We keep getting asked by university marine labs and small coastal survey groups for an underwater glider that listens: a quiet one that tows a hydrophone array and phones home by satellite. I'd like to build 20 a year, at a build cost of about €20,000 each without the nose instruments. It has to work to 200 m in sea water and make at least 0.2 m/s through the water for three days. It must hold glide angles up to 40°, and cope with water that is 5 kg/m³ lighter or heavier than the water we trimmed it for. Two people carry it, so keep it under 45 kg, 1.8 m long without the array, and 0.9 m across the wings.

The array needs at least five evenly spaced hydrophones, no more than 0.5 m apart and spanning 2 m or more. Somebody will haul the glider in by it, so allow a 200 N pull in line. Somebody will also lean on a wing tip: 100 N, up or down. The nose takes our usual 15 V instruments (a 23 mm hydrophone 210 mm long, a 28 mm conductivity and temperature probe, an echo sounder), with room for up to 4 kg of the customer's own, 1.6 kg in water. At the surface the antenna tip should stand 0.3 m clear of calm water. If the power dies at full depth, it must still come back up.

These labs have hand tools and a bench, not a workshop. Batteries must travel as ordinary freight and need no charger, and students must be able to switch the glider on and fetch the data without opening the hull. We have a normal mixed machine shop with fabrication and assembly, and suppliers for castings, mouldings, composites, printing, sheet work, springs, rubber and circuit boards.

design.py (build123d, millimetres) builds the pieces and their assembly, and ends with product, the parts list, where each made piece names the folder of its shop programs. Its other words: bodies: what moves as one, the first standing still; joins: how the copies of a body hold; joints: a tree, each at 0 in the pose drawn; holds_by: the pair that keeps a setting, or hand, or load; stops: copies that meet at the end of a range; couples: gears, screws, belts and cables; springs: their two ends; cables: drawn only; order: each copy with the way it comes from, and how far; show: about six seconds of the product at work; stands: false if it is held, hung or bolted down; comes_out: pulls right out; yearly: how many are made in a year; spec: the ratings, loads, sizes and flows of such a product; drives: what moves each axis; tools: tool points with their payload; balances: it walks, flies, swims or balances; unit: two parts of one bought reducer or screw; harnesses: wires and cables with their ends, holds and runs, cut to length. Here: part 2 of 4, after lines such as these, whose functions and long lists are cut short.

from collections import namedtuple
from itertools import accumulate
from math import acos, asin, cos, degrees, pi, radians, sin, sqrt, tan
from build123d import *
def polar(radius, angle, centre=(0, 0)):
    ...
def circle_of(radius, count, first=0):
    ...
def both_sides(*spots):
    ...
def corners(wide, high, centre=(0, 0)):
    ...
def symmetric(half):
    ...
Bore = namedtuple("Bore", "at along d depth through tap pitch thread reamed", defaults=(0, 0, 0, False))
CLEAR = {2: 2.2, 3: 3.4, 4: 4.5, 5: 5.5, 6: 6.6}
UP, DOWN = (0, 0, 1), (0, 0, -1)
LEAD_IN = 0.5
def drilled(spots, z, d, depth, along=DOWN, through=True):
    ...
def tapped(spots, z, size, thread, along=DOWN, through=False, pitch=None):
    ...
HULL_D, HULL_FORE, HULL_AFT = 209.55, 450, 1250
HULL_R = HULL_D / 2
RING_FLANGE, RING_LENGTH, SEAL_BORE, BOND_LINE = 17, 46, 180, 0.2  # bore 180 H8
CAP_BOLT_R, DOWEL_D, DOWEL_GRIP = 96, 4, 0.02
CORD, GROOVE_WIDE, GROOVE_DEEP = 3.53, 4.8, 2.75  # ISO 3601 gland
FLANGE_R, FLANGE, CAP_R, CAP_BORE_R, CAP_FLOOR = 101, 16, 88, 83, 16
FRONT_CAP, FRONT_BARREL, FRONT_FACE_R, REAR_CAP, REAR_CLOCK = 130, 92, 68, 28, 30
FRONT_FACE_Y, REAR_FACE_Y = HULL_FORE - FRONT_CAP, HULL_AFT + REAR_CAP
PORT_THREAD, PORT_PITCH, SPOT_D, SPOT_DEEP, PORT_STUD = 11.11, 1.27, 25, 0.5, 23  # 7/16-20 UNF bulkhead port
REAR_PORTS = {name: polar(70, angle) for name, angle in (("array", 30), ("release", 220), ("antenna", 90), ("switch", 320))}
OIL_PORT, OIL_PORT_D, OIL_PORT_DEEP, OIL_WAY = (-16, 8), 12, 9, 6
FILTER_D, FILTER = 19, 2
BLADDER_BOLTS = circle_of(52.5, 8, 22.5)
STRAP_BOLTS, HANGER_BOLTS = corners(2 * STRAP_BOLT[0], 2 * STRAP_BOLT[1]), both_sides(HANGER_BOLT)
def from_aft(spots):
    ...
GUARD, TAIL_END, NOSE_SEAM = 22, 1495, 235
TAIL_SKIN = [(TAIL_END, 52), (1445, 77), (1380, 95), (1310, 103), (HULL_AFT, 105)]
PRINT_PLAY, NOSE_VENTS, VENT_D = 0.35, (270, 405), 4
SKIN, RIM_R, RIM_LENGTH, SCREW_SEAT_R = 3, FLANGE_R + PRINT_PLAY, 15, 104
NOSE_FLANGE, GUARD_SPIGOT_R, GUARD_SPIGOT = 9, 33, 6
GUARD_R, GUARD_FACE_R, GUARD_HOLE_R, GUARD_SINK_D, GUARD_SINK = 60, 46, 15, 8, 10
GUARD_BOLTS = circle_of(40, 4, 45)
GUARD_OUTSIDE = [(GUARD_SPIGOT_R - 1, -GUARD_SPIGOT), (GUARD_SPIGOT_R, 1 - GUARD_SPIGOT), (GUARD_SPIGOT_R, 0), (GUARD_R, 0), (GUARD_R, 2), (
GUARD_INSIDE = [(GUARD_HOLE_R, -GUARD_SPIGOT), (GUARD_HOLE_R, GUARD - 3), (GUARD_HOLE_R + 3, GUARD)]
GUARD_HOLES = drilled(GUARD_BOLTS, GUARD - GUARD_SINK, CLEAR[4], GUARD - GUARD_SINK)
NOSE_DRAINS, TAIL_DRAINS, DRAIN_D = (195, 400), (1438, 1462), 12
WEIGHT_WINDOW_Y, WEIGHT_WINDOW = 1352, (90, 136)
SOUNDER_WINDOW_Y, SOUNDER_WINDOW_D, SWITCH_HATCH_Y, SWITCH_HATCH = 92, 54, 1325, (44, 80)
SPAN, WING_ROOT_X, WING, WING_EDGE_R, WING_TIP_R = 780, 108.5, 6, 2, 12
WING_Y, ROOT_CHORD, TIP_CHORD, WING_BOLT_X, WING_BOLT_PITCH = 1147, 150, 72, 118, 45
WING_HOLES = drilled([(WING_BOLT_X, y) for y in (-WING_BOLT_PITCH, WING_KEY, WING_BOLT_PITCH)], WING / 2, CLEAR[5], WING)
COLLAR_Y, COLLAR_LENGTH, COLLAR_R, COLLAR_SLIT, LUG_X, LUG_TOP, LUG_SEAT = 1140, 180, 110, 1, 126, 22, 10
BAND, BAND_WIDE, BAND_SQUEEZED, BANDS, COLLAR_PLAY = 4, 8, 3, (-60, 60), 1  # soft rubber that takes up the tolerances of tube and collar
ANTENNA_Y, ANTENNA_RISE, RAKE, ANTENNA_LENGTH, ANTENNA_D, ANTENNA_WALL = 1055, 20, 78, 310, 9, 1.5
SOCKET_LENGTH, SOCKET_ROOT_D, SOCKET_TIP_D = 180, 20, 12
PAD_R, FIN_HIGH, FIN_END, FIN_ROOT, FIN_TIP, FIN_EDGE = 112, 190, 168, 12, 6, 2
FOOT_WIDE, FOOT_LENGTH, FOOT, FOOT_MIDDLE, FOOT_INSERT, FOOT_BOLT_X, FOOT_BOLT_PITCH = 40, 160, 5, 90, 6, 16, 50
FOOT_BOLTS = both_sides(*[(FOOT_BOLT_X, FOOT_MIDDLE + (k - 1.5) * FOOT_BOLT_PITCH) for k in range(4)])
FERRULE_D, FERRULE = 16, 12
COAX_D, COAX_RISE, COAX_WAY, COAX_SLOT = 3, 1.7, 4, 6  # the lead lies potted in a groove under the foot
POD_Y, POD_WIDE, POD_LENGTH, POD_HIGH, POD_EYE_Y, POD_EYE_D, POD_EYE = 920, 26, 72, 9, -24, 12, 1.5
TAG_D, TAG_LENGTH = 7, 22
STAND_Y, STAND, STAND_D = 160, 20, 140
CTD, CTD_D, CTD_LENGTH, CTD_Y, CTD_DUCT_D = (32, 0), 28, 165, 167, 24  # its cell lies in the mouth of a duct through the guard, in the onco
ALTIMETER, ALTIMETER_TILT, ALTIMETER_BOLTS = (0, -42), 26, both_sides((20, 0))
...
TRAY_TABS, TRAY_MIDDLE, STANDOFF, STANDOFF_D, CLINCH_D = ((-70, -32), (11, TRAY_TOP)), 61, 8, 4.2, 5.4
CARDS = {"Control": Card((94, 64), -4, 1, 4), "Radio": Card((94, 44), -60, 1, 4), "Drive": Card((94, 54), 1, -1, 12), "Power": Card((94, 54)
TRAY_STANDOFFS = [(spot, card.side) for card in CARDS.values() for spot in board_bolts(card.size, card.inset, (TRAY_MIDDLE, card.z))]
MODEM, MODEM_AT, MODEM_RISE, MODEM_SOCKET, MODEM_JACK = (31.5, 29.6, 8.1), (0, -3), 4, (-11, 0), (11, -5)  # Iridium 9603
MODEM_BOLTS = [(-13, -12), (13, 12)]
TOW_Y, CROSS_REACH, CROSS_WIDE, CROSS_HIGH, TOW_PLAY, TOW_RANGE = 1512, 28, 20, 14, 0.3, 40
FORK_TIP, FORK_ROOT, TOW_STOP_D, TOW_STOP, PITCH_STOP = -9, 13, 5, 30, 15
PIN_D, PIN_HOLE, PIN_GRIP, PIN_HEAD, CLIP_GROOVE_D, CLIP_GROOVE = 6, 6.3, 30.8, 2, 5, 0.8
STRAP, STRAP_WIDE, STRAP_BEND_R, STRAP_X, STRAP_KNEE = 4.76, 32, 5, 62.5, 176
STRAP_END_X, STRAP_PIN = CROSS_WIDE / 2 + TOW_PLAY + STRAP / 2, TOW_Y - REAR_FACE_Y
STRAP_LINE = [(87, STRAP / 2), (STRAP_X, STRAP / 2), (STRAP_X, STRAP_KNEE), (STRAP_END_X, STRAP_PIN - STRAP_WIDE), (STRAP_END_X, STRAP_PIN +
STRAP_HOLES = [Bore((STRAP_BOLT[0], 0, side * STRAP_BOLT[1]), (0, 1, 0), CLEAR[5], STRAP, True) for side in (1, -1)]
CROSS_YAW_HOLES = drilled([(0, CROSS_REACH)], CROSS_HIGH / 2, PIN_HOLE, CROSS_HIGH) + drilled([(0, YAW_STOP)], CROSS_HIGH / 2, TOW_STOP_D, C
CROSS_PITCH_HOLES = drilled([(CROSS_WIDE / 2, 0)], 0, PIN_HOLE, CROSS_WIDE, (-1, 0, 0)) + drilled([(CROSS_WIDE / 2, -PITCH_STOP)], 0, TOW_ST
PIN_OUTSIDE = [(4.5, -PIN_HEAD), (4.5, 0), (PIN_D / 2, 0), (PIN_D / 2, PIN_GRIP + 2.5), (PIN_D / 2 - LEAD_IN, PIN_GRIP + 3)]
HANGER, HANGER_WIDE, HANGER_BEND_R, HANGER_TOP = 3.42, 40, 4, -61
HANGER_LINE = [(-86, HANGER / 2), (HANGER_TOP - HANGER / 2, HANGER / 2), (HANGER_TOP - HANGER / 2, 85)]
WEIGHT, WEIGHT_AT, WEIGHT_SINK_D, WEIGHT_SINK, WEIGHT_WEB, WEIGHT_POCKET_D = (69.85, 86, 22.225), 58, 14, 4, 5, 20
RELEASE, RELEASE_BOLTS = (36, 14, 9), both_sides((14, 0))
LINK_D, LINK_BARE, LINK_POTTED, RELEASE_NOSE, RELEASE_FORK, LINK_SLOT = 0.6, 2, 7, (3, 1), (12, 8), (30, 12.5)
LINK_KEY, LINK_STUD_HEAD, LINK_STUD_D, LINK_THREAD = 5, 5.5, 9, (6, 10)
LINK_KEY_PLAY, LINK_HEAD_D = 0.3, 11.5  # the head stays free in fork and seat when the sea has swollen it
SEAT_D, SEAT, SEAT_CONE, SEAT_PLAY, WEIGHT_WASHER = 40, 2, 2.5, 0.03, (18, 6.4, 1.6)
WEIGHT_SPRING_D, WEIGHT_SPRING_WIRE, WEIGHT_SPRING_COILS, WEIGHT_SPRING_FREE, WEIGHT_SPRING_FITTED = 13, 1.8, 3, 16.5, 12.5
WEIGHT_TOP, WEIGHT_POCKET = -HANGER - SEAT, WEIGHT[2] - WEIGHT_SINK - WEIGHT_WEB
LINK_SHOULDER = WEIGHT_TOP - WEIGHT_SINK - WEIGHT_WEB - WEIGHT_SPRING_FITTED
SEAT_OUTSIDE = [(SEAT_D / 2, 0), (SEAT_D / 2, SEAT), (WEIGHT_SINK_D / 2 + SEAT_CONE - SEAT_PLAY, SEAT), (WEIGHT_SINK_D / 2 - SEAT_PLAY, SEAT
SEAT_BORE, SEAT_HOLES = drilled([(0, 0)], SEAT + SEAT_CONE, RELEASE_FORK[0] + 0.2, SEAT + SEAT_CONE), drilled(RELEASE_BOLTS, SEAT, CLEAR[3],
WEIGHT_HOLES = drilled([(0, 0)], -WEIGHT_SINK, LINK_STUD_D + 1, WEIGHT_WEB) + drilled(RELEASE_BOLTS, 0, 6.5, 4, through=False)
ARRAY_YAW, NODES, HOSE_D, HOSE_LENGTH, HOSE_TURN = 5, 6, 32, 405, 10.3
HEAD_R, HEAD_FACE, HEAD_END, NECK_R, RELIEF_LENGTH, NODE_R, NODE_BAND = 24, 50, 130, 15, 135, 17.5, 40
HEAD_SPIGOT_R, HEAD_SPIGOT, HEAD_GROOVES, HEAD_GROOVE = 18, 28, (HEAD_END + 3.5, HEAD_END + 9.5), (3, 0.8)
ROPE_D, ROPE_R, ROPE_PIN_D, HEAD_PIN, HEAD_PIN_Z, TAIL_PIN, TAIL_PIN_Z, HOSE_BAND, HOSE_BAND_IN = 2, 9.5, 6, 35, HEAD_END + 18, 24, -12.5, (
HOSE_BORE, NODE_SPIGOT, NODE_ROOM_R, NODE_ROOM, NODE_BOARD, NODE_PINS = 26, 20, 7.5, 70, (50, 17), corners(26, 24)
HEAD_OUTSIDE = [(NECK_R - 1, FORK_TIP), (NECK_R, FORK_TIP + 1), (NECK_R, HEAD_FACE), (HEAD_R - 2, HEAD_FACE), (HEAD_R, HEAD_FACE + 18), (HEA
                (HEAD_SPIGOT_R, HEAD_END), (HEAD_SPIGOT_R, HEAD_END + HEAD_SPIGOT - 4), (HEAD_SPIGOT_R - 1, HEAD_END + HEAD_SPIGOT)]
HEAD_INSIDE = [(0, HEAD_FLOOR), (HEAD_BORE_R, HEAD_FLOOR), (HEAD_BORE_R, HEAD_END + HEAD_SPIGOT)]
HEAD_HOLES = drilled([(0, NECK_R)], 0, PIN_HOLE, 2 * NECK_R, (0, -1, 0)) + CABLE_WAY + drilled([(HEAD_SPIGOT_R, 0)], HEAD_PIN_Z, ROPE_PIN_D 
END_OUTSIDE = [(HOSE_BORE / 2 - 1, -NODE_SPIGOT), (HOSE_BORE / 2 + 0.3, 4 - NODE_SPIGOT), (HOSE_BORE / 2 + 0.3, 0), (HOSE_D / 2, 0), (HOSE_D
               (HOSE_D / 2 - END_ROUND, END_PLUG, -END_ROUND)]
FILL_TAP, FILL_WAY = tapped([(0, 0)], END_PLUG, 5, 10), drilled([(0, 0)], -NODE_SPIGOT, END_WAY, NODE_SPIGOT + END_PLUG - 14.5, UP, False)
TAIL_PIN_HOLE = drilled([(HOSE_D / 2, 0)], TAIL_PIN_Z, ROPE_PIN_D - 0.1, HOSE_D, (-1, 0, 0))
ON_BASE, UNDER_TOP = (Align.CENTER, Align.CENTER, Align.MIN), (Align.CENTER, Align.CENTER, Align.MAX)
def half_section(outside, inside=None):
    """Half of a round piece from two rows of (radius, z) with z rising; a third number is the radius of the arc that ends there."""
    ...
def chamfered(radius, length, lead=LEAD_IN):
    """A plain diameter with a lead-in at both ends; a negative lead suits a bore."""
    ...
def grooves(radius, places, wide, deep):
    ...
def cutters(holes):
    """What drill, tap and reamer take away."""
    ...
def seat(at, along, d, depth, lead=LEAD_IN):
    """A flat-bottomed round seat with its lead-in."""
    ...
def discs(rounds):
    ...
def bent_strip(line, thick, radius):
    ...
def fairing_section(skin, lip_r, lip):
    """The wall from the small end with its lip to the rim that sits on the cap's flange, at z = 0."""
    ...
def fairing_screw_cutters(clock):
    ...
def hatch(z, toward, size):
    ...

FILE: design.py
def make_tail_fairing():
    with BuildPart() as tail:
        revolve(fairing_section(TAIL_SKIN, TAIL_SKIN[0][1] - 2 * SKIN, SKIN), Axis.Z)
        add(fairing_screw_cutters(REAR_CLOCK), mode=Mode.SUBTRACT)
        with BuildSketch(Plane.XZ):  # drains, and the drop weight's way out
            add(discs([((0, y - HULL_AFT), DRAIN_D) for y in TAIL_DRAINS]))
            with Locations((0, WEIGHT_WINDOW_Y - HULL_AFT)):
                RectangleRounded(*WEIGHT_WINDOW, 5)
        extrude(amount=HULL_D, mode=Mode.SUBTRACT)
        with BuildSketch(Plane.XZ):  # slot for the antenna lead
            SlotOverall(2 * (REAR_CAP + 54), COAX_SLOT, rotation=90)
        extrude(amount=-HULL_D, mode=Mode.SUBTRACT)
        extrude(hatch(SWITCH_HATCH_Y - HULL_AFT, *from_aft([REAR_PORTS["switch"]]), SWITCH_HATCH), HULL_D, mode=Mode.SUBTRACT)  # reach to the shorting plug
    return tail.part


def make_nose_guard():
    with BuildPart() as guard:
        revolve(half_section(GUARD_OUTSIDE, GUARD_INSIDE), Axis.Z)
        add([seat((*spot, GUARD), DOWN, GUARD_SINK_D, GUARD_SINK, 0) for spot in GUARD_BOLTS], mode=Mode.SUBTRACT)
        add(seat((*CTD, GUARD), DOWN, CTD_DUCT_D, GUARD + GUARD_SPIGOT), mode=Mode.SUBTRACT)
        add(cutters(GUARD_HOLES), mode=Mode.SUBTRACT)
    return guard.part


def wing_outline():
    trailing = ROOT_CHORD / 2
    with BuildSketch() as plan:
        Polygon((WING_ROOT_X, -trailing), (SPAN / 2, trailing - TIP_CHORD), (SPAN / 2, trailing), (WING_ROOT_X, trailing), align=None)
        fillet(plan.vertices().group_by(Axis.X)[-1], WING_TIP_R)
        fillet(plan.vertices().group_by(Axis.X)[0], 2 * WING_EDGE_R)
    return plan.sketch


def make_wing():
    with BuildPart() as wing:
        extrude(wing_outline(), WING / 2, both=True)
        fillet(wing.edges().filter_by(Axis.Z, reverse=True), WING_EDGE_R)
        add(cutters(WING_HOLES), mode=Mode.SUBTRACT)
    return wing.part


def make_collar_half():
    bolts = both_sides(*[(WING_BOLT_X, WING_Y - COLLAR_Y + hole.at[1]) for hole in WING_HOLES])
    with BuildPart() as collar:
        with BuildSketch(Plane.XZ):
            Circle(COLLAR_R)
        extrude(amount=COLLAR_LENGTH / 2, both=True)
        chamfer(collar.edges().filter_by(GeomType.CIRCLE), 3)
        with BuildPart() as lugs:
            with BuildSketch():
                RectangleRounded(2 * LUG_X, COLLAR_LENGTH - 8, 14)
            extrude(amount=LUG_TOP)
            fillet(lugs.edges().group_by(Axis.Z)[-1], LUG_TOP - LUG_SEAT + 2)
        with BuildSketch(Plane.XY.offset(PAD_R)):  # pad for a fin's foot
            with Locations((0, ANTENNA_Y + FOOT_MIDDLE - COLLAR_Y)):
                RectangleRounded(FOOT_WIDE + 2, FOOT_LENGTH + 2, 7)
        extrude(amount=-10)
        with BuildSketch(Plane.XZ):
            Circle(HULL_R + COLLAR_PLAY)
            with Locations((0, COLLAR_SLIT / 2)):
                Rectangle(2 * HULL_D, HULL_D, align=(Align.CENTER, Align.MAX))
        extrude(amount=COLLAR_LENGTH, both=True, mode=Mode.SUBTRACT)
        with Locations(*[(0, y) for y in BANDS]):
            Cylinder(HULL_R + BAND_SQUEEZED, BAND_WIDE + 5, rotation=(90, 0, 0), mode=Mode.SUBTRACT)
        with Locations((0, WING_Y - COLLAR_Y)):  # seats of the wing roots
            Box(SPAN, ROOT_CHORD + 2 * PRINT_PLAY, WING, mode=Mode.SUBTRACT)
        add([seat((*spot, LUG_SEAT), UP, 13, 3 * LUG_TOP, 0) for spot in bolts], mode=Mode.SUBTRACT)
        add(cutters(drilled(bolts, LUG_SEAT, CLEAR[5], LUG_SEAT)), mode=Mode.SUBTRACT)
        add(cutters(drilled([(x, y + ANTENNA_Y - COLLAR_Y) for x, y in FOOT_BOLTS], PAD_R, 4, FOOT_INSERT + 0.5)), mode=Mode.SUBTRACT)
    return collar.part


ANTENNA_AXIS = Plane((0, 0, ANTENNA_RISE), x_dir=(-1, 0, 0), z_dir=(0, cos(radians(RAKE)), sin(radians(RAKE))))


def fin_section(z, thick):
    """A foil whose leading edge lies on the mast's axis."""
    lead = (z - ANTENNA_RISE) / tan(radians(RAKE))
    nose = (FIN_END - lead) / 3
    with BuildSketch(Plane.XY.offset(z)) as foil:
        with BuildLine():
            Polyline(*symmetric([(thick / 2, lead + nose), (FIN_EDGE / 2, FIN_END)]))
            Bezier(*symmetric([(thick / 2, lead + nose), (thick / 2, lead - nose / 3)]))
        make_face()
    return foil.sketch


def make_keel_fin():
    with BuildPart() as fin:
        loft([fin_section(0, FIN_ROOT), fin_section(FIN_HIGH, FIN_TIP)])
        with BuildSketch():
            with Locations((0, FOOT_MIDDLE)):
                RectangleRounded(FOOT_WIDE, FOOT_LENGTH, 6)
            add(discs([(spot, CLEAR[3]) for spot in FOOT_BOLTS]), mode=Mode.SUBTRACT)
        extrude(amount=FOOT)
    return fin.part


def make_antenna_socket():
    with BuildPart() as socket:
        add(make_keel_fin())
        with Locations(ANTENNA_AXIS):
            Cone(SOCKET_ROOT_D / 2, SOCKET_TIP_D / 2, SOCKET_LENGTH, align=ON_BASE)
            Cylinder(ANTENNA_D / 2 + BOND_LINE, SOCKET_LENGTH, align=ON_BASE, mode=Mode.SUBTRACT)
            Box(SOCKET_ROOT_D, FERRULE_D + 2, 2 * ANTENNA_RISE, align=UNDER_TOP, mode=Mode.SUBTRACT)
        with BuildSketch(Plane.XZ):  # groove for the lead
            SlotCenterToCenter(2 * COAX_RISE, COAX_WAY, rotation=90)
        extrude(amount=-COLLAR_LENGTH, mode=Mode.SUBTRACT)
    return socket.part


def plain_tube(outside, bore, length):
    with BuildPart() as tube:
        with BuildSketch():
            Circle(outside / 2)
            Circle(bore / 2, mode=Mode.SUBTRACT)
        extrude(amount=length)
    return tube.part


def make_antenna_tube():
    return plain_tube(ANTENNA_D, ANTENNA_D - 2 * ANTENNA_WALL, ANTENNA_LENGTH)


def domed_plug(d, length, spigot_d, spigot):
    with BuildPart() as plug:
        Cylinder(d / 2, length, align=ON_BASE)
        fillet(plug.edges().sort_by(Axis.Z)[-1], 0.4 * d)
        Cylinder(spigot_d / 2, spigot, align=UNDER_TOP)
        chamfer(plug.edges().sort_by(Axis.Z)[0], 1)
    return plug.part


def make_antenna_tip():
    return domed_plug(ANTENNA_D, 8, ANTENNA_D - 2 * ANTENNA_WALL - 2 * BOND_LINE, 10)


def make_tag_pod():
    with BuildPart() as pod:
        with BuildSketch(Plane.XY.offset(POD_HIGH)):
            RectangleRounded(POD_WIDE, POD_LENGTH, 3)
        extrude(amount=-2 * POD_HIGH)
        fillet(pod.edges().group_by(Axis.Z)[-1], 2)
        add(seat((0, POD_EYE_Y, POD_HIGH), DOWN, POD_EYE_D, POD_EYE), mode=Mode.SUBTRACT)
        with Locations((0, 0, -HULL_R)):
            Cylinder(HULL_R + BOND_LINE / 2, 2 * POD_LENGTH, rotation=(90, 0, 0), mode=Mode.SUBTRACT)
        Box(TAG_D + 2 * BOND_LINE, TAG_LENGTH + 2 * BOND_LINE, 2 * (TAG_D + BOND_LINE), mode=Mode.SUBTRACT)
    return pod.part


# Stand, weights and frame
def make_sensor_stand():
    with BuildPart() as stand:
        Cylinder(STAND_D / 2, STAND, align=ON_BASE)
        add([seat((*spot, STAND), DOWN, d, STAND) for spot, d in STAND_SEATS], mode=Mode.SUBTRACT)
        add(cutters(STAND_HOLES + TRIM_HOLES + ALTIMETER_HOLES + STAND_KEY_WAY), mode=Mode.SUBTRACT)
        add(cutters(STAND_SET_TAPS), mode=Mode.SUBTRACT)
    return stand.part


def trim_outline():
    with BuildSketch() as plan:
        Circle(TRIM_R)
        Rectangle(2 * TRIM_R, TRIM_R, align=(Align.CENTER, Align.MAX), mode=Mode.INTERSECT)
        Rectangle(94, 112, mode=Mode.SUBTRACT)
        fillet(plan.vertices(), 5)
        add(discs([(spot, CLEAR[5]) for spot in TRIM_BOLTS]), mode=Mode.SUBTRACT)
    return plan.sketch


def ballast_outline():
    with BuildSketch() as plan:
        Circle(CAP_BORE_R - 3)
        with Locations((0, BALLAST_BOLTS[0][1] - 4)):
            Rectangle(2 * CAP_BORE_R, 32, mode=Mode.INTERSECT)
        fillet(plan.vertices(), 3)
        add(discs([(spot, CLEAR[5]) for spot in BALLAST_BOLTS]), mode=Mode.SUBTRACT)
    return plan.sketch


def flat_piece(outline, thick, holes=()):
    with BuildPart() as plate:
        extrude(outline, thick, dir=UP)
        if holes:
            add(cutters(holes), mode=Mode.SUBTRACT)
    return plate.part


def make_trim_weight():
    return flat_piece(trim_outline(), TRIM_PLATE)


def make_ballast_plate():
    return flat_piece(ballast_outline(), BALLAST_PLATE)


def end_taps(length, size, thread):
    return tapped([(0, 0)], 0, size, thread, UP) + tapped([(0, 0)], length, size, thread)


Post = namedtuple("Post", "across hexagon length tap thread")
POSTS = {"stand": Post(POST_AF, True, FRONT_FACE_Y - STAND_Y, 5, 14), "tie": Post(POST_AF, True, TIE_ROD_LENGTH, 5, 14),
         "battery": Post(BATTERY_POST_D, False, PACK_LENGTH, 5, 14), "rail": Post(RAIL_D, False, FRAME_GAP, 3, 8)}


def post(kind):
    with BuildPart() as bar:
        with BuildSketch():
            RegularPolygon(kind.across / 2, 6, major_radius=False) if kind.hexagon else Circle(kind.across / 2)
        extrude(amount=kind.length)
        add(cutters(end_taps(kind.length, kind.tap, kind.thread)), mode=Mode.SUBTRACT)
    return bar.part


def make_stand_post():
    return post(POSTS["stand"])


def make_cap_post():
    return plain_tube(POST_AF, CLEAR[5], CAP_POST)


def make_tie_rod():
    return post(POSTS["tie"])


def make_battery_post():
    return post(POSTS["battery"])


def make_harness_rail():
    return post(POSTS["rail"])


def shouldered(d, end_d, length, first, second):
    """A bar with a smaller diameter at each end, up to the shoulders at first and second."""
    ends = chamfered(end_d / 2, length)
    return ends[:2] + [(end_d / 2, first), (d / 2, first), (d / 2, second), (end_d / 2, second)] + ends[2:]


GUIDE_LENGTH = FRAME_GAP + 2 * PILOT_LENGTH
SHAFT_OUTSIDE, ROD_OUTSIDE = (shouldered(d, pilot - PILOT_PLAY, GUIDE_LENGTH, PILOT_LENGTH, PILOT_LENGTH + FRAME_GAP) for d, pilot in ((SHAFT_D, SHAFT_PILOT), (ROD_D, ROD_PILOT)))
SHAFT_TAPS, ROD_TAPS = end_taps(GUIDE_LENGTH, 8, 17), end_taps(GUIDE_LENGTH, 4, 12.5)
SLEEVE_OUTSIDE = shouldered(SLEEVE_D, B6805[0], SLEEVE_LENGTH, *SLEEVE_SHOULDERS)
SLEEVE_MOUTH = [(SLEEVE_BUSH[1] / 2 + 0.3, 0), (SLEEVE_BUSH[1] / 2, 0.8), (SLEEVE_BUSH[1] / 2, SLEEVE_BUSH[2]), (SLEEVE_BORE / 2, SLEEVE_BUSH[2])]
SLEEVE_INSIDE = SLEEVE_MOUTH + [(r, SLEEVE_LENGTH - z) for r, z in reversed(SLEEVE_MOUTH)]
SLEEVE_BUSH_SIDES = chamfered((SLEEVE_BUSH[1] - BUSH_PLAY) / 2, SLEEVE_BUSH[2], 0.3), chamfered(SLEEVE_BUSH[0] / 2, SLEEVE_BUSH[2], -0.3)
ROD_BUSH_SIDES = ([(8, -2), (8, 0), ((ROD_BUSH[1] + ROD_BUSH_GRIP) / 2, 0)] + chamfered((ROD_BUSH[1] + ROD_BUSH_GRIP) / 2, ROD_BUSH[2], 0.3)[2:],
                  [(r, z - 2) for r, z in chamfered(ROD_BUSH[0] / 2, ROD_BUSH[2] + 2, -0.3)])
SPACER_SIDES = [(SLEEVE_D / 2, 0), (SLEEVE_D / 2, SPACER_LENGTH)], chamfered(B6805[0] / 2 + 0.05, SPACER_LENGTH, -0.3)
TRANSFER_OUTSIDE = shouldered(2 * TRANSFER_COLLAR_R, 2 * TRANSFER_R, TRANSFER_LENGTH, TRANSFER_END, TRANSFER_LENGTH - TRANSFER_END)


def turned(outside, inside=None, holes=()):
    with BuildPart() as piece:
        revolve(half_section(outside, inside), Axis.Z)
        if holes:
            add(cutters(holes), mode=Mode.SUBTRACT)
    return piece.part


def make_main_shaft():
    return turned(SHAFT_OUTSIDE, holes=SHAFT_TAPS)


def make_slide_rod():
    return turned(ROD_OUTSIDE, holes=ROD_TAPS)


def frame_outline(windows, notches=NOTCH_ANGLES):
    with BuildSketch() as plan:
        Circle(FRAME_R)
        for angle in notches:  # harness ways
            with Locations(polar(FRAME_R, angle)):
                SlotCenterToCenter(2 * (FRAME_R - NOTCH_R), NOTCH_WIDE, rotation=angle, mode=Mode.SUBTRACT)
        fillet([v for v in plan.vertices() if abs(v.Y) > 1 and Vector(v).length > FRAME_R - 0.1], 2)
        add(discs(windows), mode=Mode.SUBTRACT)
    return plan.sketch


def make_front_plate():
    return flat_piece(frame_outline(FRONT_WINDOWS, FRONT_NOTCHES), PLATE, FRONT_PLATE_HOLES + PLATE_GLIDES)


def make_rear_plate():
    return flat_piece(frame_outline(REAR_WINDOWS), PLATE, REAR_PLATE_HOLES + PLATE_GLIDES)


def make_buffer():
    return plain_tube(BUFFER_D, 16, BUFFER)


def tray_web(tab_end):
    """The flat of the tray, with its tabs reaching to tab_end."""
    with BuildSketch() as web:
        with Locations((TRAY_SETBACK, TRAY_BOTTOM)):
            Rectangle(TRAY_LENGTH - TRAY_SETBACK, TRAY_TOP - TRAY_BOTTOM, align=Align.MIN)
        fillet(web.vertices().group_by(Axis.X)[-1], 3)
        for low, high in TRAY_TABS:
            with Locations((tab_end, low)):
                Rectangle(TRAY_SETBACK - tab_end, high - low, align=Align.MIN)
        add(discs([(spot, STANDOFF_D) for spot, _ in TRAY_STANDOFFS]), mode=Mode.SUBTRACT)
    return web.sketch


def make_tray():
    bend = bent_strip([(TRAY_SETBACK, TRAY / 2), (TRAY / 2, TRAY / 2), (TRAY / 2, -TRAY_TAB)], TRAY, TRAY_BEND_R)
    with BuildPart() as tray:
        extrude(tray_web(TRAY + TRAY_BEND_R), TRAY)
        for low, high in TRAY_TABS:
            extrude(Plane.XZ.offset(-low) * bend, high - low, dir=(0, 1, 0))
        add(cutters([Bore((0, z, x + TRAY / 2), (1, 0, 0), CLINCH_D, TRAY, True) for x, z in TRAY_BOLTS]), mode=Mode.SUBTRACT)
    return tray.part


def bare_board(size, bolts):
    with BuildPart() as board:
        with BuildSketch():
            RectangleRounded(*size, 2)
            if bolts:
                add(discs([(spot, 3.2) for spot in bolts]), mode=Mode.SUBTRACT)
        extrude(amount=BOARD)
    return board.part


def tray_board(card):
    return bare_board(card.size, board_bolts(card.size, card.inset))


def make_control_board():
    return tray_board(CARDS["Control"])


def make_radio_board():
    with BuildPart() as board:
        add(tray_board(CARDS["Radio"]))
        with Locations(MODEM_AT), Locations(*MODEM_BOLTS):
            Hole(CLEAR[2] / 2)
    return board.part


def make_drive_board():
    return tray_board(CARDS["Drive"])


def make_power_board():
    return tray_board(CARDS["Power"])


def make_recorder_board():
    return bare_board(RECORDER, board_bolts(RECORDER))


def make_node_board():
    return bare_board(NODE_BOARD, [])


# Pitch and roll drives
def pitch_mount_outline():
    with BuildSketch() as plan:
        RectangleRounded(NEMA17, NEMA17, 6)
    return plan.sketch


def make_pitch_mount():
    with BuildPart() as mount:
        extrude(pitch_mount_outline(), PITCH_MOUNT)
        Hole(THRUST_SHOULDER_D / 2)
        add(seat((0, 0, 0), UP, B688[1], 2 * B688[2]), mode=Mode.SUBTRACT)
        add(seat((0, 0, PITCH_MOUNT), DOWN, NEMA_PILOT, PITCH_MOUNT - 2 * B688[2] - THRUST_WEB), mode=Mode.SUBTRACT)
        add(cutters(PITCH_MOUNT_HOLES + PITCH_WINDOW), mode=Mode.SUBTRACT)
    return mount.part


def make_sleeve():
    return turned(SLEEVE_OUTSIDE, SLEEVE_INSIDE)


def make_sleeve_bush():
    return turned(*SLEEVE_BUSH_SIDES)


def make_rod_bush():
    return turned(*ROD_BUSH_SIDES)


def make_spacer():
    return turned(*SPACER_SIDES)


def carriage_outline():
    with BuildSketch() as plan:
        Polygon(*CARRIAGE_OUTLINE, align=None)
        fillet(plan.vertices(), 9.5)
        add(discs(CARRIAGE_WINDOWS), mode=Mode.SUBTRACT)
    return plan.sketch


def make_carriage():
    with BuildPart() as carriage:
        extrude(carriage_outline(), CARRIAGE)
        add(seat((0, 0, CARRIAGE), DOWN, B6805[0] + PILOT_PLAY, CARRIAGE), mode=Mode.SUBTRACT)
        add(cutters(CARRIAGE_HOLES), mode=Mode.SUBTRACT)
    return carriage.part


def cover_outline():
    with BuildSketch() as plan:  # through the outer cells' centres, and half a cell beyond
        with BuildLine():
            Polyline(polar(CELL_PITCH, 150), *LOW_CELLS, polar(CELL_PITCH, 30))
            CenterArc((0, 0), CELL_PITCH, 30, 120)
        make_face()
        offset(amount=COVER_R - CELL_PITCH)
        add(discs([(spot, 14) for spot in BATTERY_POSTS] + [(PACK_SOCKET, FUSE_STICK_D + 15)]))
        add(discs([(spot, COVER_WINDOW_D) for spot in OUTER_CELLS] + [(PACK_SOCKET, FUSE_STICK_D)]), mode=Mode.SUBTRACT)
    return plan.sketch

def make_battery_cover():
    with BuildPart() as cover:
        extrude(cover_outline(), COVER, dir=UP)
        Hole(COVER_BORE / 2)
        add(seat((0, 0, COVER), DOWN, B6805[1] - SEAT_GRIP, COVER_SEAT), mode=Mode.SUBTRACT)
        add(cutters(COVER_HOLES + COVER_POST_HOLES), mode=Mode.SUBTRACT)
    return cover.part


def wheel_outside(rim_r):
    return [(WHEEL_HUB_R, 0), (WHEEL_HUB_R, TEETH_FROM), (rim_r, TEETH_FROM), (rim_r, TEETH_TO), (WHEEL_BOSS_R, TEETH_TO), *chamfered(WHEEL_BOSS_R, WHEEL_LENGTH)[2:]]


def wheel_teeth():
    base_r, root_r, tip_r = WHEEL_R * cos(radians(PRESSURE_ANGLE)), WHEEL_R - 1.25 * MODULE, WHEEL_R + MODULE

    def half_angle(r):
        involute = [tan(a) - a for a in (radians(PRESSURE_ANGLE), acos(base_r / r))]
        return degrees((WORM_LEAD / 2 - BACKLASH) / (2 * WHEEL_R) + involute[0] - involute[1])

    with BuildSketch() as teeth:
        with BuildLine():
            for k in range(TEETH):
                rising, falling = ([polar(r, 360 * k / TEETH + side * half_angle(r)) for r in (root_r, WHEEL_R, tip_r)] for side in (-1, 1))
                ThreePointArc(*rising)
                Line(rising[2], falling[2])
                ThreePointArc(*falling)
                Line(falling[0], polar(root_r, 360 * (k + 1) / TEETH - half_angle(root_r)))
        make_face()
    return teeth.sketch


def make_worm_wheel():
    twist = degrees(WHEEL_FACE * tan(radians(LEAD_ANGLE)) / WHEEL_R)
    start = Pos(0, 0, TEETH_FROM) * Rot(0, 0, -twist / 2) * wheel_teeth().face()
    with BuildPart() as wheel:
        revolve(half_section(wheel_outside(WHEEL_HUB_R + 1)), Axis.Z)
        add(Solid.extrude_linear_with_rotation(start, (0, 0, TEETH_FROM), (0, 0, WHEEL_FACE), twist))
        revolve(half_section(WHEEL_INSIDE), Axis.Z, mode=Mode.SUBTRACT)
        add(cutters(WHEEL_HOLES), mode=Mode.SUBTRACT)
    return wheel.part


def make_worm():
    top_r = WORM_TIP_R + 0.2
    mouth = WORM_ROOT_GAP + 2 * (top_r - WORM_ROOT_R) * tan(radians(PRESSURE_ANGLE))
    with BuildPart() as one_turn:
        with BuildLine():
            Helix(WORM_LEAD, WORM_LEAD, WORM_PITCH_D / 2)
        with BuildSketch(Plane.XZ):
            Polygon((WORM_ROOT_R, WORM_ROOT_GAP / 2), (WORM_ROOT_R, -WORM_ROOT_GAP / 2), (top_r, -mouth / 2), (top_r, mouth / 2), align=None)
        sweep(is_frenet=True)
    with BuildPart() as worm:
        revolve(half_section(WORM_BACK + WORM_FRONT), Axis.Z)
        for k in range(-3, 3):
            add(Pos(0, 0, k * WORM_LEAD) * one_turn.part, mode=Mode.SUBTRACT)
        add(cutters(WORM_SOCKET), mode=Mode.SUBTRACT)
        add(cutters(WORM_SET_TAP), mode=Mode.SUBTRACT)
    return worm.part


def bracket_outline():
    top, bar = WORM_Z + NEMA14 / 2, BRACKET_BOTTOM + BRACKET_BAR
    with BuildSketch() as plan:
        Polygon((BRACKET_LEFT, BRACKET_BOTTOM), (BRACKET_RIGHT, BRACKET_BOTTOM), (BRACKET_RIGHT, top), (BRACKET_RIGHT - BRACKET_WALL, top), (BRACKET_RIGHT - BRACKET_WALL, bar),
                (WORM_FAR, bar), (WORM_FAR, BRACKET_LOW_TOP), (BRACKET_LEFT, BRACKET_LOW_TOP), align=None)
        outer, inner = [v for v in plan.vertices() if v.Y != bar], [v for v in plan.vertices() if v.Y == bar]
        fillet(inner, 6.5)
        fillet([v for v in plan.vertices() if any(v.distance_to(corner) < 0.01 for corner in outer)], 1)
    return plan.sketch


def make_worm_bracket():
    inward = (-1, 0, 0)
    with BuildPart() as bracket:
        extrude(bracket_outline(), NEMA14)
        add(seat((BRACKET_RIGHT, WORM_Z, NEMA14 / 2), inward, NEMA_PILOT, NEMA_PILOT_HIGH, BRACKET_LEADS[0]), mode=Mode.SUBTRACT)
        add(seat((BRACKET_RIGHT - NEMA_PILOT_HIGH, WORM_Z, NEMA14 / 2), inward, B6800[1] - SEAT_GRIP, BRACKET_WALL + 2, BRACKET_LEADS[1]), mode=Mode.SUBTRACT)
        add(seat((WORM_FAR + 1, WORM_Z, NEMA14 / 2), inward, B686[1] - SEAT_GRIP, B686[2] + 1, 0), mode=Mode.SUBTRACT)
        add(seat((WORM_FAR, WORM_Z, NEMA14 / 2), inward, B6800[0], BRACKET_WALL, 0), mode=Mode.SUBTRACT)
        add([seat(at, (1, 0, 0), SCREW_WAY_D, SCREW_WAY, 0) for at in SCREW_WAYS], mode=Mode.SUBTRACT)  # for the motor's lower screws and their key
        add(cutters(BRACKET_HOLES + BRACKET_DOWEL_HOLES + ROLL_MOTOR_HOLES), mode=Mode.SUBTRACT)
    return bracket.part


# Buoyancy engine
def block_outline():
    with BuildSketch() as plan:
        Circle(FRAME_R)
        Polygon((100, -100), (100, -31), (BLOCK_SIDE, 9), (BLOCK_SIDE, BLOCK_TOP), (BLOCK_PLUG_SIDE, BLOCK_TOP), (BLOCK_PLUG_SIDE, -2), (-100, -36), (-100, -100),
                align=None, mode=Mode.INTERSECT)  # cable ways at both sides
        fillet([v for v in plan.vertices() if v.Y > -FRAME_R / 2], 10)
    return plan.sketch


def make_valve_block():
    with BuildPart() as block:
        extrude(block_outline(), BLOCK)
        add(seat((*TANK, BLOCK), DOWN, TANK_D, BLOCK_POCKET), mode=Mode.SUBTRACT)
        add(seat((*SUCTION, BLOCK - BLOCK_POCKET), DOWN, FILTER_D - DOWEL_GRIP, FILTER, 0), mode=Mode.SUBTRACT)
        add(seat((*OIL_PORT, 0), UP, OIL_PORT_D, OIL_PORT_DEEP), mode=Mode.SUBTRACT)
        add(seat((*BLOCK_HOLLOW, 0), UP, BLOCK_HOLLOW_D, BLOCK_HOLLOW_DEEP), mode=Mode.SUBTRACT)
        for hole in cutters(BLOCK_FORE_HOLES + BLOCK_AFT_HOLES + GALLERY_MOUTHS + GALLERIES + BLOCK_GLIDES):
            add(hole, mode=Mode.SUBTRACT)
        add([seat((*spot, 0), UP, CAVITY_RECESS_D, SMALL_GROOVE_DEEP, 0) for spot in CAVITIES], mode=Mode.SUBTRACT)
        with Locations(*[(*spot, CAVITY_DEEP) for spot in CAVITIES]):
            Cone(CAVITY_LEAD_R, 0, CAVITY_LEAD, align=ON_BASE, mode=Mode.SUBTRACT)
    return block.part


def make_reservoir():
    with BuildPart() as reservoir:
        revolve(half_section(TANK_OUTSIDE, TANK_INSIDE), Axis.Z)
        revolve(grooves(TANK_R, [SMALL_GROOVE_Z], SMALL_GROOVE_WIDE, SMALL_GROOVE_DEEP), Axis.Z, mode=Mode.SUBTRACT)
    return reservoir.part


def make_piston():
    with BuildPart() as piston:
        revolve(half_section(PISTON_OUTSIDE, PISTON_INSIDE), Axis.Z)
        revolve(grooves(PISTON_R, [PISTON_SEAL_Z], GROOVE_WIDE, PISTON_SEAL_DEEP), Axis.Z, mode=Mode.SUBTRACT)
        revolve(grooves(PISTON_R, [MAGNET_Z], *MAGNET_GROOVE), Axis.Z, mode=Mode.SUBTRACT)
        revolve(grooves(PISTON_R, [GUIDE_Z], GUIDE_WIDE, GUIDE_DEEP), Axis.Z, mode=Mode.SUBTRACT)
        add(seat((SKIRT_MIDDLE, 0, PISTON), DOWN, ANCHOR_SINK_D, ANCHOR_SINK, 0), mode=Mode.SUBTRACT)
        add(cutters(PISTON_TAP), mode=Mode.SUBTRACT)
    return piston.part


def lid_outline():
    with BuildSketch() as plan:
        add(discs([(TANK, TANK_D + 4)] + [(spot, 12) for spot in TANK_RODS]))
        add(discs(LID_VENTS), mode=Mode.SUBTRACT)
    return plan.sketch


def make_reservoir_lid():
    with BuildPart() as lid:
        extrude(lid_outline(), PLATE)
        add(seat((*TANK, 0), UP, TANK_D + 0.2, LID_RECESS), mode=Mode.SUBTRACT)
        add(seat((*TANK, LID_RECESS), UP, SPRING_SEAT_D, SPRING_SEAT), mode=Mode.SUBTRACT)
        add(cutters(LID_ROD_HOLES + LID_HOLES), mode=Mode.SUBTRACT)
    return lid.part


def make_piston_spring():
    return plain_tube(SPRING_D, SPRING_D - 2 * SPRING_WIRE, SPRING_FITTED)


def pump_outline():
    with BuildSketch() as plan:
        RectangleRounded(*PUMP_SIZE, 5)
    return plan.sketch


def make_pump_bracket():
    with BuildPart() as bell:
        extrude(pump_outline(), BELL)
        add(seat((0, 0, 0), UP, BELL_BORE, BELL - BELL_FLOOR), mode=Mode.SUBTRACT)
        add(cutters(BELL_HOLES + BELL_MOTOR_HOLES + BELL_PILOT + BELL_WINDOW), mode=Mode.SUBTRACT)
    return bell.part


def make_transfer_tube():
    with BuildPart() as tube:
        revolve(half_section(TRANSFER_OUTSIDE), Axis.Z)
        revolve(grooves(TRANSFER_R, TRANSFER_GROOVES, SMALL_GROOVE_WIDE, SMALL_GROOVE_DEEP), Axis.Z, mode=Mode.SUBTRACT)
        Hole(OIL_WAY / 2)
    return tube.part


def bladder_form(inset):
    """The bladder's outside, or the core that lies inset within it."""
    r = BLADDER_R - BLADDER_TAPER - inset
    with BuildSketch(Plane.XZ) as section:
        with BuildLine():
            Polyline((0, BLADDER_BARREL + r), (0, 0), (BLADDER_R - inset, 0), (r, BLADDER_BARREL))
            CenterArc((0, BLADDER_BARREL), r, 0, 90)
        make_face()
    return section.sketch


def make_bladder():
    with BuildPart() as bladder:
        revolve(bladder_form(0), Axis.Z)
        Cylinder(BLADDER_FLANGE_R, BLADDER_FLANGE, align=ON_BASE)
        revolve(bladder_form(BLADDER_WALL), Axis.Z, mode=Mode.SUBTRACT)
        add(cutters(drilled(BLADDER_BOLTS, BLADDER_FLANGE, CLEAR[4], BLADDER_FLANGE)), mode=Mode.SUBTRACT)
    return bladder.part


def make_bladder_core():
    foot_r, way_r = BLADDER_R - BLADDER_WALL - PRINT_PLAY, Vector(OIL_PORT).length
    beside_fin = degrees(asin((CORE_FIN + CORE_WAY_D + 1) / 2 / way_r))
    with BuildPart() as fin:
        extrude(bladder_form(BLADDER_WALL + CORE_PLAY), CORE_FIN / 2, both=True)
        fillet([edge for edge in fin.edges().filter_by(Axis.Y, reverse=True) if edge.center().X > 1 and edge.center().Z > 1], CORE_FIN / 2 - 0.5)
    with BuildPart() as core:
        revolve(half_section([(foot_r, 0), (foot_r, CORE_FOOT), (CORE_FIN, CORE_CONE)]), Axis.Z)
        with PolarLocations(0, 3, 90):
            add(fin.part)
        with Locations((0, 0, fin.part.bounding_box().max.Z - CORE_FIN + 0.3)):
            Sphere(CORE_FIN)
        add(plain_tube(2 * way_r + OIL_PORT_D, 2 * way_r - OIL_PORT_D, FILTER), mode=Mode.SUBTRACT)  # oil ring over the port; its lands keep the filter in
        add(cutters(drilled(circle_of(way_r, 3, 90 + beside_fin) + circle_of(way_r, 3, 90 - beside_fin), 0, CORE_WAY_D, CORE_CONE, UP)), mode=Mode.SUBTRACT)
        add(cutters(drilled([(0, 0)], 0, CORE_INSERT[0], CORE_INSERT[1] + 3, UP)), mode=Mode.SUBTRACT)
    return core.part


def make_clamp_ring():
    return turned(CLAMP_OUTSIDE, CLAMP_INSIDE, CLAMP_HOLES)


# Tail and array
def stop_slot():
    with BuildSketch() as slot:
        SlotArc(Edge.make_circle(PITCH_STOP, start_angle=180 - TOW_RANGE, end_angle=180 + TOW_RANGE), TOW_STOP_D + 2 * TOW_PLAY)
    return slot.sketch


def make_tow_strap():
    with BuildPart() as strap:
        extrude(bent_strip(STRAP_LINE, STRAP, STRAP_BEND_R), STRAP_WIDE / 2, both=True)
        with BuildSketch(Plane.YZ):  # round end and pin hole
            with Locations((STRAP_PIN, 0)):
                Rectangle(STRAP_WIDE, 2 * STRAP_WIDE, align=(Align.MIN, Align.CENTER))
                Circle(STRAP_WIDE / 2, mode=Mode.SUBTRACT)
                Circle(PIN_HOLE / 2)
                add(stop_slot())
        extrude(amount=STRAP_X, mode=Mode.SUBTRACT)
        add(cutters(STRAP_HOLES), mode=Mode.SUBTRACT)
    return strap.part


def cross_outline():
    with BuildSketch() as plan:
        Polygon(*symmetric([(CROSS_WIDE / 2, -PITCH_STOP - 8), (CROSS_WIDE / 2, CROSS_REACH + 9)]), align=None)
        fillet(plan.vertices().group_by(Axis.Y)[-1], 9)
        fillet(plan.vertices().group_by(Axis.Y)[0], 2)
    return plan.sketch


def make_tow_cross():
    with BuildPart() as cross:
        extrude(cross_outline(), CROSS_HIGH / 2, both=True)
        add(cutters(CROSS_YAW_HOLES + CROSS_PITCH_HOLES), mode=Mode.SUBTRACT)
    return cross.part


def make_tow_pin():
    with BuildPart() as pin:
        revolve(half_section(PIN_OUTSIDE), Axis.Z)
        revolve(grooves(PIN_D / 2, [PIN_GRIP + CLIP_GROOVE / 2], CLIP_GROOVE, (PIN_D - CLIP_GROOVE_D) / 2), Axis.Z, mode=Mode.SUBTRACT)  # DIN 6799 groove
    return pin.part


def make_weight_hanger():
    with BuildPart() as hanger:
        extrude(bent_strip(HANGER_LINE, HANGER, HANGER_BEND_R), HANGER_WIDE / 2, both=True)
        add(cutters([Bore((z, 0, x), (0, 1, 0), CLEAR[5], HANGER, True) for x, z in HANGER_BOLTS]), mode=Mode.SUBTRACT)
        add(cutters([Bore((HANGER_TOP, WEIGHT_AT, x), (-1, 0, 0), CLEAR[3], HANGER, True) for x, _ in RELEASE_BOLTS]), mode=Mode.SUBTRACT)
        with BuildSketch(Plane.YZ.offset(HANGER_TOP)):  # lets the sea reach the link
            with Locations((WEIGHT_AT, 0)):
                SlotOverall(*LINK_SLOT)
        extrude(amount=-HANGER, mode=Mode.SUBTRACT)
    return hanger.part


def make_weight_seat():
    return turned(SEAT_OUTSIDE, holes=SEAT_BORE + SEAT_HOLES)


def make_weight_spring():
    return plain_tube(WEIGHT_SPRING_D, WEIGHT_SPRING_D - 2 * WEIGHT_SPRING_WIRE, WEIGHT_SPRING_FITTED)


def make_drop_weight():
    with BuildPart() as weight:
        Box(*WEIGHT, align=UNDER_TOP)
        add(seat((0, 0, 0), DOWN, WEIGHT_SINK_D, WEIGHT_SINK, SEAT_CONE), mode=Mode.SUBTRACT)
        add(seat((0, 0, -WEIGHT[2]), UP, WEIGHT_POCKET_D, WEIGHT_POCKET), mode=Mode.SUBTRACT)
        add(cutters(WEIGHT_HOLES), mode=Mode.SUBTRACT)
    return weight.part


def make_array_head():
    with BuildPart() as head:
        revolve(half_section(HEAD_OUTSIDE, HEAD_INSIDE), Axis.Z)
        revolve(grooves(HEAD_SPIGOT_R, HEAD_GROOVES, *HEAD_GROOVE), Axis.Z, mode=Mode.SUBTRACT)
        with Locations((0, 0, FORK_ROOT)):
            Box(2 * HEAD_R, CROSS_HIGH + 2 * TOW_PLAY, FORK_ROOT - FORK_TIP, align=UNDER_TOP, mode=Mode.SUBTRACT)
        add(cutters(HEAD_HOLES), mode=Mode.SUBTRACT)
    return head.part


RELIEF_OUTSIDE = [(HEAD_R, 0), (HEAD_R - 0.1, 11), (HOSE_D / 2 + 0.1, RELIEF_LENGTH - 11), (HOSE_D / 2, RELIEF_LENGTH)]
RELIEF_INSIDE = [(HEAD_SPIGOT_R - 0.1, 0), (HEAD_SPIGOT_R - 0.35, HEAD_SPIGOT), (HOSE_BORE / 2, RELIEF_LENGTH - NODE_SPIGOT), (HOSE_BORE / 2 - 0.2, RELIEF_LENGTH)]


def make_bend_relief():
    return turned(RELIEF_OUTSIDE, RELIEF_INSIDE)


def make_node_shell():
    r, band = HOSE_BORE / 2, NODE_BAND / 2
    end = [(NODE_R, band - 3), (HOSE_D / 2, band), (r, band), (r, band + 6), (r + 0.5, band + 6), (r, band + 12), (r + 0.5, band + 12), (r - 1, band + NODE_SPIGOT)]
    with BuildPart() as shell:
        revolve(half_section([(x, -z) for x, z in reversed(end)] + end), Axis.Z, 180)
        Cylinder(NODE_ROOM_R, NODE_ROOM, mode=Mode.SUBTRACT)
        Hole(4)
        with BuildSketch():  # groove for the cord
            SlotCenterToCenter(2 * ROPE_R, ROPE_D + 2 * BOND_LINE, rotation=90)
        extrude(amount=band + NODE_SPIGOT, both=True, mode=Mode.SUBTRACT)
        Box(NODE_BOARD[1] + 2 * PRINT_PLAY, BOARD + 2 * BOND_LINE, NODE_BOARD[0] + 2 * PRINT_PLAY, mode=Mode.SUBTRACT)
        add(cutters([Bore((x, 0, z), (0, 1, 0), 2.3, 4.4, True) for x, z in NODE_PINS]), mode=Mode.SUBTRACT)
    return shell.part


def make_array_tail():
    with BuildPart() as tail:
        revolve(half_section(END_OUTSIDE), Axis.Z)
        add(cutters(FILL_WAY), mode=Mode.SUBTRACT)
        add(cutters(FILL_TAP + TAIL_PIN_HOLE), mode=Mode.SUBTRACT)
    return tail.part


# Standard parts
def hexagon(across, z=0):
    with BuildSketch(Plane.XY.offset(z)) as sketch:
        RegularPolygon(across / 2, 6, major_radius=False)
    return sketch.sketch


def screw_body(size, length, head, key, socket):
    with BuildPart() as screw:
        revolve(half_section([(0.38 * size, -length), (size / 2, 0.12 * size - length), (size / 2, 0), *head]), Axis.Z)
        extrude(hexagon(key, head[-1][1] if head else 0), -socket, mode=Mode.SUBTRACT)
    return screw.part


def cap_screw(size, length):
    d, key = {2: (3.8, 1.5), 3: (5.5, 2.5), 4: (7, 3), 5: (8.5, 4), 8: (13, 6)}[size]
    return screw_body(size, length, [(d / 2, 0), (d / 2, 0.9 * size), (0.45 * d, size)], key, 0.55 * size)


def button_screw(size, length):
    r, high = 0.95 * size, 0.55 * size
    return screw_body(size, length, [(r, 0), (r, 0.15 * high), (0.42 * r, high, -1.3 * r)], {3: 2, 4: 2.5, 5: 3}[size], 0.6 * high)


def set_screw(size, length):
    return screw_body(size, length, [], size / 2, 0.39 * length)


def rod(d, length):
    return turned([(r, z - length) for r, z in chamfered(d / 2, length, d / 10)])


def dowel(d, length):
    return turned(chamfered(d / 2, length, d / 10))


def nut(size, across, high, collar=0):
    with BuildPart() as piece:
        extrude(hexagon(across), high)
        if collar:
            Cylinder(0.47 * across, high + collar, align=ON_BASE)
        Hole(size / 2)
    return piece.part


def insert(size, d, length):
    return turned(*(stepped((across, length), start=-length) for across in (d, size)))


WASHERS = {4: (9, 4.3, 0.8), 5: (10, 5.3, 1), 8: (16, 8.4, 1.6)}


def o_ring(bore, cord):
    with BuildPart() as ring:
        Torus((bore + cord) / 2, cord / 2)
    return ring.part


def bearing_rings(bore, outside, width, inner):
    return plain_tube(inner, bore, width), plain_tube(outside, inner + 0.2, width)


def e_clip():
    with BuildPart() as clip:
        with BuildSketch():
            Circle(5.5)
            Circle(CLIP_GROOVE_D / 2, mode=Mode.SUBTRACT)
            Rectangle(6, 4.1, align=(Align.MIN, Align.CENTER), mode=Mode.SUBTRACT)
        extrude(amount=0.7)
    return clip.part


# Bought units, by their outsides
def stepped(*steps, start=0):
    """A round unit from (diameter, length) steps."""
    side = []
    for (d, _), (low, high) in zip(steps, zip(ends := list(accumulate((s[1] for s in steps), initial=start)), ends[1:])):
        side += [(d / 2, low), (d / 2, high)]
    return side


def flatted_shaft(side, flat_from, flat_to):
    with BuildPart() as shaft:
        revolve(half_section(side), Axis.Z)
        with Locations((0, MOTOR_FLAT, flat_from)):
            Box(MOTOR_SHAFT, 1, flat_to - flat_from, align=(Align.CENTER, Align.MIN, Align.MIN), mode=Mode.SUBTRACT)
    return shaft.part


def rotor(d, length, shaft):
    """A motor's or pump's rotor, with its flatted shaft along +z from the front face."""
    side = stepped((d, length - 12), (MOTOR_SHAFT - 0.02, 6 + shaft - LEAD_IN), start=6 - length) + [(MOTOR_SHAFT / 2 - LEAD_IN, shaft)]
    return flatted_shaft(side, shaft - 10, shaft)


def rotor_room(d, length):
    return half_section(stepped((d + 0.5, length - 11.9), (MOTOR_SHAFT + 0.04, 12), start=5.95 - length))


def stepper(side, bolts, length):
    with BuildPart() as motor:
        with BuildSketch() as face:
            Rectangle(side, side)
            chamfer(face.vertices(), side / 11)
        extrude(amount=-length)
        add(plain_tube(NEMA_PILOT - 0.04, 15, NEMA_PILOT_HIGH))
        revolve(rotor_room(side / 2, length), Axis.Z, mode=Mode.SUBTRACT)
        add(cutters(drilled(corners(bolts, bolts), 0, 3, 5.5)), mode=Mode.SUBTRACT)
    return motor.part


def pump_motor():
    with BuildPart() as motor:
        revolve(half_section(stepped((PUMP_MOTOR_D, PUMP_MOTOR_LENGTH), (PUMP_MOTOR_PILOT - 0.04, 2), start=-PUMP_MOTOR_LENGTH)), Axis.Z)
        revolve(rotor_room(24, PUMP_MOTOR_LENGTH), Axis.Z, mode=Mode.SUBTRACT)
        add(cutters(drilled(PUMP_MOTOR_BOLTS, 0, 3, 5)), mode=Mode.SUBTRACT)
    return motor.part


def face_groove(bore):
    """Room for a face seal of the small cord."""
    return plain_tube(bore + 2 * SMALL_GROOVE_WIDE, bore, SMALL_GROOVE_DEEP)


def pump_body():
    with BuildPart() as pump:
        extrude(pump_outline(), -PUMP_LENGTH)
        Cylinder(BELL_BORE / 2 - 0.02, 2, align=ON_BASE)
        revolve(rotor_room(20, PUMP_LENGTH), Axis.Z, mode=Mode.SUBTRACT)
        add(cutters(drilled(corners(*PUMP_BOLTS), 0, CLEAR[4], PUMP_LENGTH) + drilled(both_sides((PUMP_PORT_X, 0)), -PUMP_LENGTH, 4, 7, UP)), mode=Mode.SUBTRACT)
        add([Pos(x, 0, -PUMP_LENGTH) * face_groove(6) for x, _ in PUMP_PORTS], mode=Mode.SUBTRACT)
    return pump.part


def charge_pump():
    with BuildPart() as pump:
        add(box_unit(CHARGE_BODY, corners(*CHARGE_BOLTS)))
        fillet(pump.edges().filter_by(Axis.Z).filter_by(lambda edge: abs(edge.center().X) > CHARGE_BODY[0] / 2 - 1), 4)
        with Locations((0, 0, CHARGE_BODY[2])):
            Cylinder(CHARGE_MOTOR[0] / 2, CHARGE_MOTOR[1], align=ON_BASE)
        add(cutters(drilled(both_sides((PUMP_PORT_X, 0)), 0, 4, 7, UP)), mode=Mode.SUBTRACT)
        add([Pos(x, 0) * face_groove(6) for x, _ in PUMP_PORTS], mode=Mode.SUBTRACT)
    return pump.part


def piston_switch():
    """About the reservoir's axis, with its sensitive spot at z = 0."""
    with BuildPart() as switch:
        with Locations((TANK_R, 0, -SWITCH_SPOT)):
            Box(*PISTON_SWITCH, align=(Align.MIN, Align.CENTER, Align.MIN))
    return switch.part


COUPLING_TAPS = [tapped([(0, COUPLING_D / 2)], side * COUPLING_SCREW, 3, COUPLING_D / 2 - 1.5, (0, -1, 0), True)[0] for side in (-1, 1)]


def coupling():
    with BuildPart() as piece:
        Cylinder(COUPLING_D / 2, COUPLING)
        Hole(MOTOR_SHAFT / 2)
        revolve(grooves(COUPLING_D / 2, [0], 3, 0.5), Axis.Z, mode=Mode.SUBTRACT)
        add(cutters(COUPLING_TAPS), mode=Mode.SUBTRACT)
    return piece.part


def lead_screw():
    side = stepped((SCREW_D, SCREW_LENGTH), (B688[0], 2 * B688[2] + 9), (MOTOR_SHAFT - 0.02, 11.5), start=-SCREW_LENGTH)
    return flatted_shaft(side, PITCH_COUPLING_Z - COUPLING / 2, PITCH_COUPLING_Z)

def lead_nut():
    with BuildPart() as piece:
        with BuildSketch():
            SlotOverall(2 * NUT_BOLT + 8, NUT_D + 1)
            add(discs([(spot, CLEAR[3]) for spot in both_sides((NUT_BOLT, 0))]), mode=Mode.SUBTRACT)
        extrude(amount=NUT_FLANGE)
        Cylinder(NUT_D / 2 - 0.03, NUT_LENGTH, align=UNDER_TOP)
        Hole(SCREW_D / 2 + 0.1)
    return piece.part


def thrust_nut():
    with BuildPart() as piece:
        Cylinder(5.2, 3, align=ON_BASE)
        extrude(hexagon(12, 3), 5)
        Hole(B688[0] / 2)
    return piece.part


def sleeve_nut():
    with BuildPart() as piece:
        revolve(half_section([(14.3, 0), (19, 2), (19, 7)]), Axis.Z)
        Hole(B6805[0] / 2)
        with PolarLocations(19, 4, 45):
            Box(4, 5, 16, mode=Mode.SUBTRACT)
    return piece.part


def battery_pack():
    with BuildPart() as pack:
        with BuildSketch():
            add(discs([(spot, CELL_PITCH + 0.3) for spot in TOP_CELLS + INNER_CELLS + OUTER_CELLS] + [(PACK_SOCKET, FUSE_STICK_D)]))
            Polygon(*TOP_CELLS, PACK_SOCKET, *LOW_CELLS, align=None)
            SlotCenterPoint((0, CELL_PITCH), (0, 0), PACK_SLOT, mode=Mode.SUBTRACT)
        extrude(amount=PACK_LENGTH)
    return pack.part


def wire_sensor():
    with BuildPart() as sensor:
        with BuildSketch():
            RectangleRounded(*WIRE_SENSOR[:2], 4)
            add(discs([(hole.at[:2], CLEAR[3]) for hole in sensor_taps((0, 0), 0, 1)]), mode=Mode.SUBTRACT)
        extrude(amount=WIRE_SENSOR[2])
        Cylinder(7, WIRE_SENSOR[2] + 2, align=ON_BASE)
    return sensor.part


def wire_anchor():
    with BuildPart() as anchor:
        extrude(hexagon(5), 3)
        Cylinder(1.5, 5, align=UNDER_TOP)
    return anchor.part


def encoder_head():
    with BuildPart() as head:
        with BuildSketch():
            with Locations((0, 26)):
                RectangleRounded(24, 17, 2)
            add(discs([(spot, CLEAR[3]) for spot in ENCODER_BOLTS]), mode=Mode.SUBTRACT)
        extrude(amount=ENCODER_HEAD)
    return head.part


def tie_mount():
    with BuildPart() as mount:
        with Locations((TIE_REACH / 2, 0)):
            Box(TIE_REACH + 8, 8, 2, align=ON_BASE)
        with Locations((TIE_REACH, 0)):
            Box(7, 8, 5, align=ON_BASE)
        with Locations((TIE_REACH, 0, 2)):
            Box(7, 4, 1.5, align=ON_BASE, mode=Mode.SUBTRACT)
        Hole(CLEAR[3] / 2)
    return mount.part


def board_pillar():
    with BuildPart() as pillar:
        extrude(hexagon(5.5), RECORDER_RISE)
        Cylinder(1.5, 6, align=UNDER_TOP)
        add(cutters(drilled([(0, 0)], RECORDER_RISE, 3, 7)), mode=Mode.SUBTRACT)
    return pillar.part


def cartridge_valve(d, length):
    with BuildPart() as valve:
        nose = BLOCK - BLOCK_POCKET
        revolve(half_section(stepped((CAVITY_NOSE - 0.04, nose - 8), (CAVITY_THREAD, 8), (20, 1.5), (d, length - 1.5), start=-nose)), Axis.Z)
        extrude(hexagon(17, 1.5), 6)
        revolve(grooves(CAVITY_NOSE / 2 - 0.02, [-NOSE_SEAL_Z], SMALL_GROOVE_WIDE, SMALL_GROOVE_DEEP), Axis.Z, mode=Mode.SUBTRACT)
    return valve.part


def socket_plug(size, length, head=0):
    with BuildPart() as plug:
        Cylinder(size / 2, length, align=UNDER_TOP)
        if head:
            revolve(half_section([(9, 0), (9, head - 1), (8, head)]), Axis.Z)
            add(face_groove(12), mode=Mode.SUBTRACT)
        extrude(hexagon(5, head), -4, mode=Mode.SUBTRACT)
    return plug.part


BARREL_D, BARREL_END, PLUG_END, ELBOW_Z, ELBOW_REACH = 14, 27, 58, 44, 12
PLUG_GRIP = [(5, 44), (7, 48), (7, 50)]


def bulkhead(barrel_end=BARREL_END):
    with BuildPart() as socket:
        revolve(half_section(stepped((PORT_THREAD, PORT_STUD), (19, 3), (BARREL_D, barrel_end - 3), start=-PORT_STUD)), Axis.Z)
        extrude(hexagon(16, 3), 7)
        add(face_groove(12), mode=Mode.SUBTRACT)
    return socket.part


def wet_plug(boot, elbow=False):
    with BuildPart() as plug:
        revolve(half_section([(9.5, 14), (9.5, 35), (7, 37), *boot], [(BARREL_D / 2, 14), (BARREL_D / 2, BARREL_END), (0, BARREL_END)]), Axis.Z)
        if elbow:
            with Locations(Plane((0, 0, ELBOW_Z), z_dir=(0, 1, 0))):
                Cone(5.5, 3, ELBOW_REACH, align=ON_BASE)
    return plug.part


def probe(d, length, tip_d, tip):
    with BuildPart() as piece:
        revolve(half_section(stepped((d, length - tip), (tip_d, tip))), Axis.Z)
        fillet(piece.edges().sort_by(Axis.Z)[-1], 0.4 * tip_d)
    return piece.part


def altimeter():
    with BuildPart() as sounder:
        Box(50, 24, 26, align=ON_BASE)
        with Locations(Plane((0, 12, 22), z_dir=(0, -cos(radians(ALTIMETER_TILT)), sin(radians(ALTIMETER_TILT))))):
            Cylinder(20, 46, align=ON_BASE)
        add(cutters(drilled(ALTIMETER_BOLTS, 0, 4, 12, UP)), mode=Mode.SUBTRACT)
    return sounder.part


def release_body():
    with BuildPart() as release:
        with BuildSketch():
            RectangleRounded(*RELEASE[:2], 3)
        extrude(amount=RELEASE[2])
        with BuildSketch():  # the fork's cheeks carry the cathodes
            Circle(RELEASE_FORK[0] / 2)
            Rectangle(LINK_KEY + LINK_KEY_PLAY, RELEASE[1], mode=Mode.SUBTRACT)
        extrude(amount=-RELEASE_FORK[1])
        Cylinder(RELEASE_NOSE[0] / 2, RELEASE_NOSE[1], align=UNDER_TOP)
        add(cutters(drilled(RELEASE_BOLTS, 0, 3, 7.5, UP) + drilled([(0, 0)], -RELEASE_NOSE[1], LINK_D - 0.04, LINK_POTTED, UP)), mode=Mode.SUBTRACT)  # the potting grips the link
    return release.part


def link_stud():
    top = -LINK_SHOULDER - RELEASE_NOSE[1] - LINK_BARE
    with BuildPart() as stud:
        revolve(half_section(stepped(LINK_THREAD, (LINK_STUD_D, top - LINK_STUD_HEAD), start=-LINK_THREAD[1])), Axis.Z)
        with BuildSketch(Plane.XY.offset(top)):
            Circle(LINK_HEAD_D / 2)
            Rectangle(LINK_KEY, RELEASE[1], mode=Mode.INTERSECT)
        extrude(amount=-LINK_STUD_HEAD)
        add(cutters(drilled([(0, 0)], top, LINK_D, LINK_LENGTH - LINK_POTTED - LINK_BARE)), mode=Mode.SUBTRACT)
    return stud.part


def box_unit(size, bolts=(), bolt=3):
    with BuildPart() as piece:
        Box(*size, align=ON_BASE)
        if bolts:
            add(cutters(drilled(bolts, size[2], CLEAR[bolt], size[2])), mode=Mode.SUBTRACT)
    return piece.part


def satellite_modem():
    with BuildPart() as modem:
        add(box_unit(MODEM, MODEM_BOLTS, 2))
        with Locations(MODEM_SOCKET):  # Samtec ST4 plug in its SS4 socket
            Box(4.6, 7.5, MODEM_RISE, align=UNDER_TOP)
    return modem.part
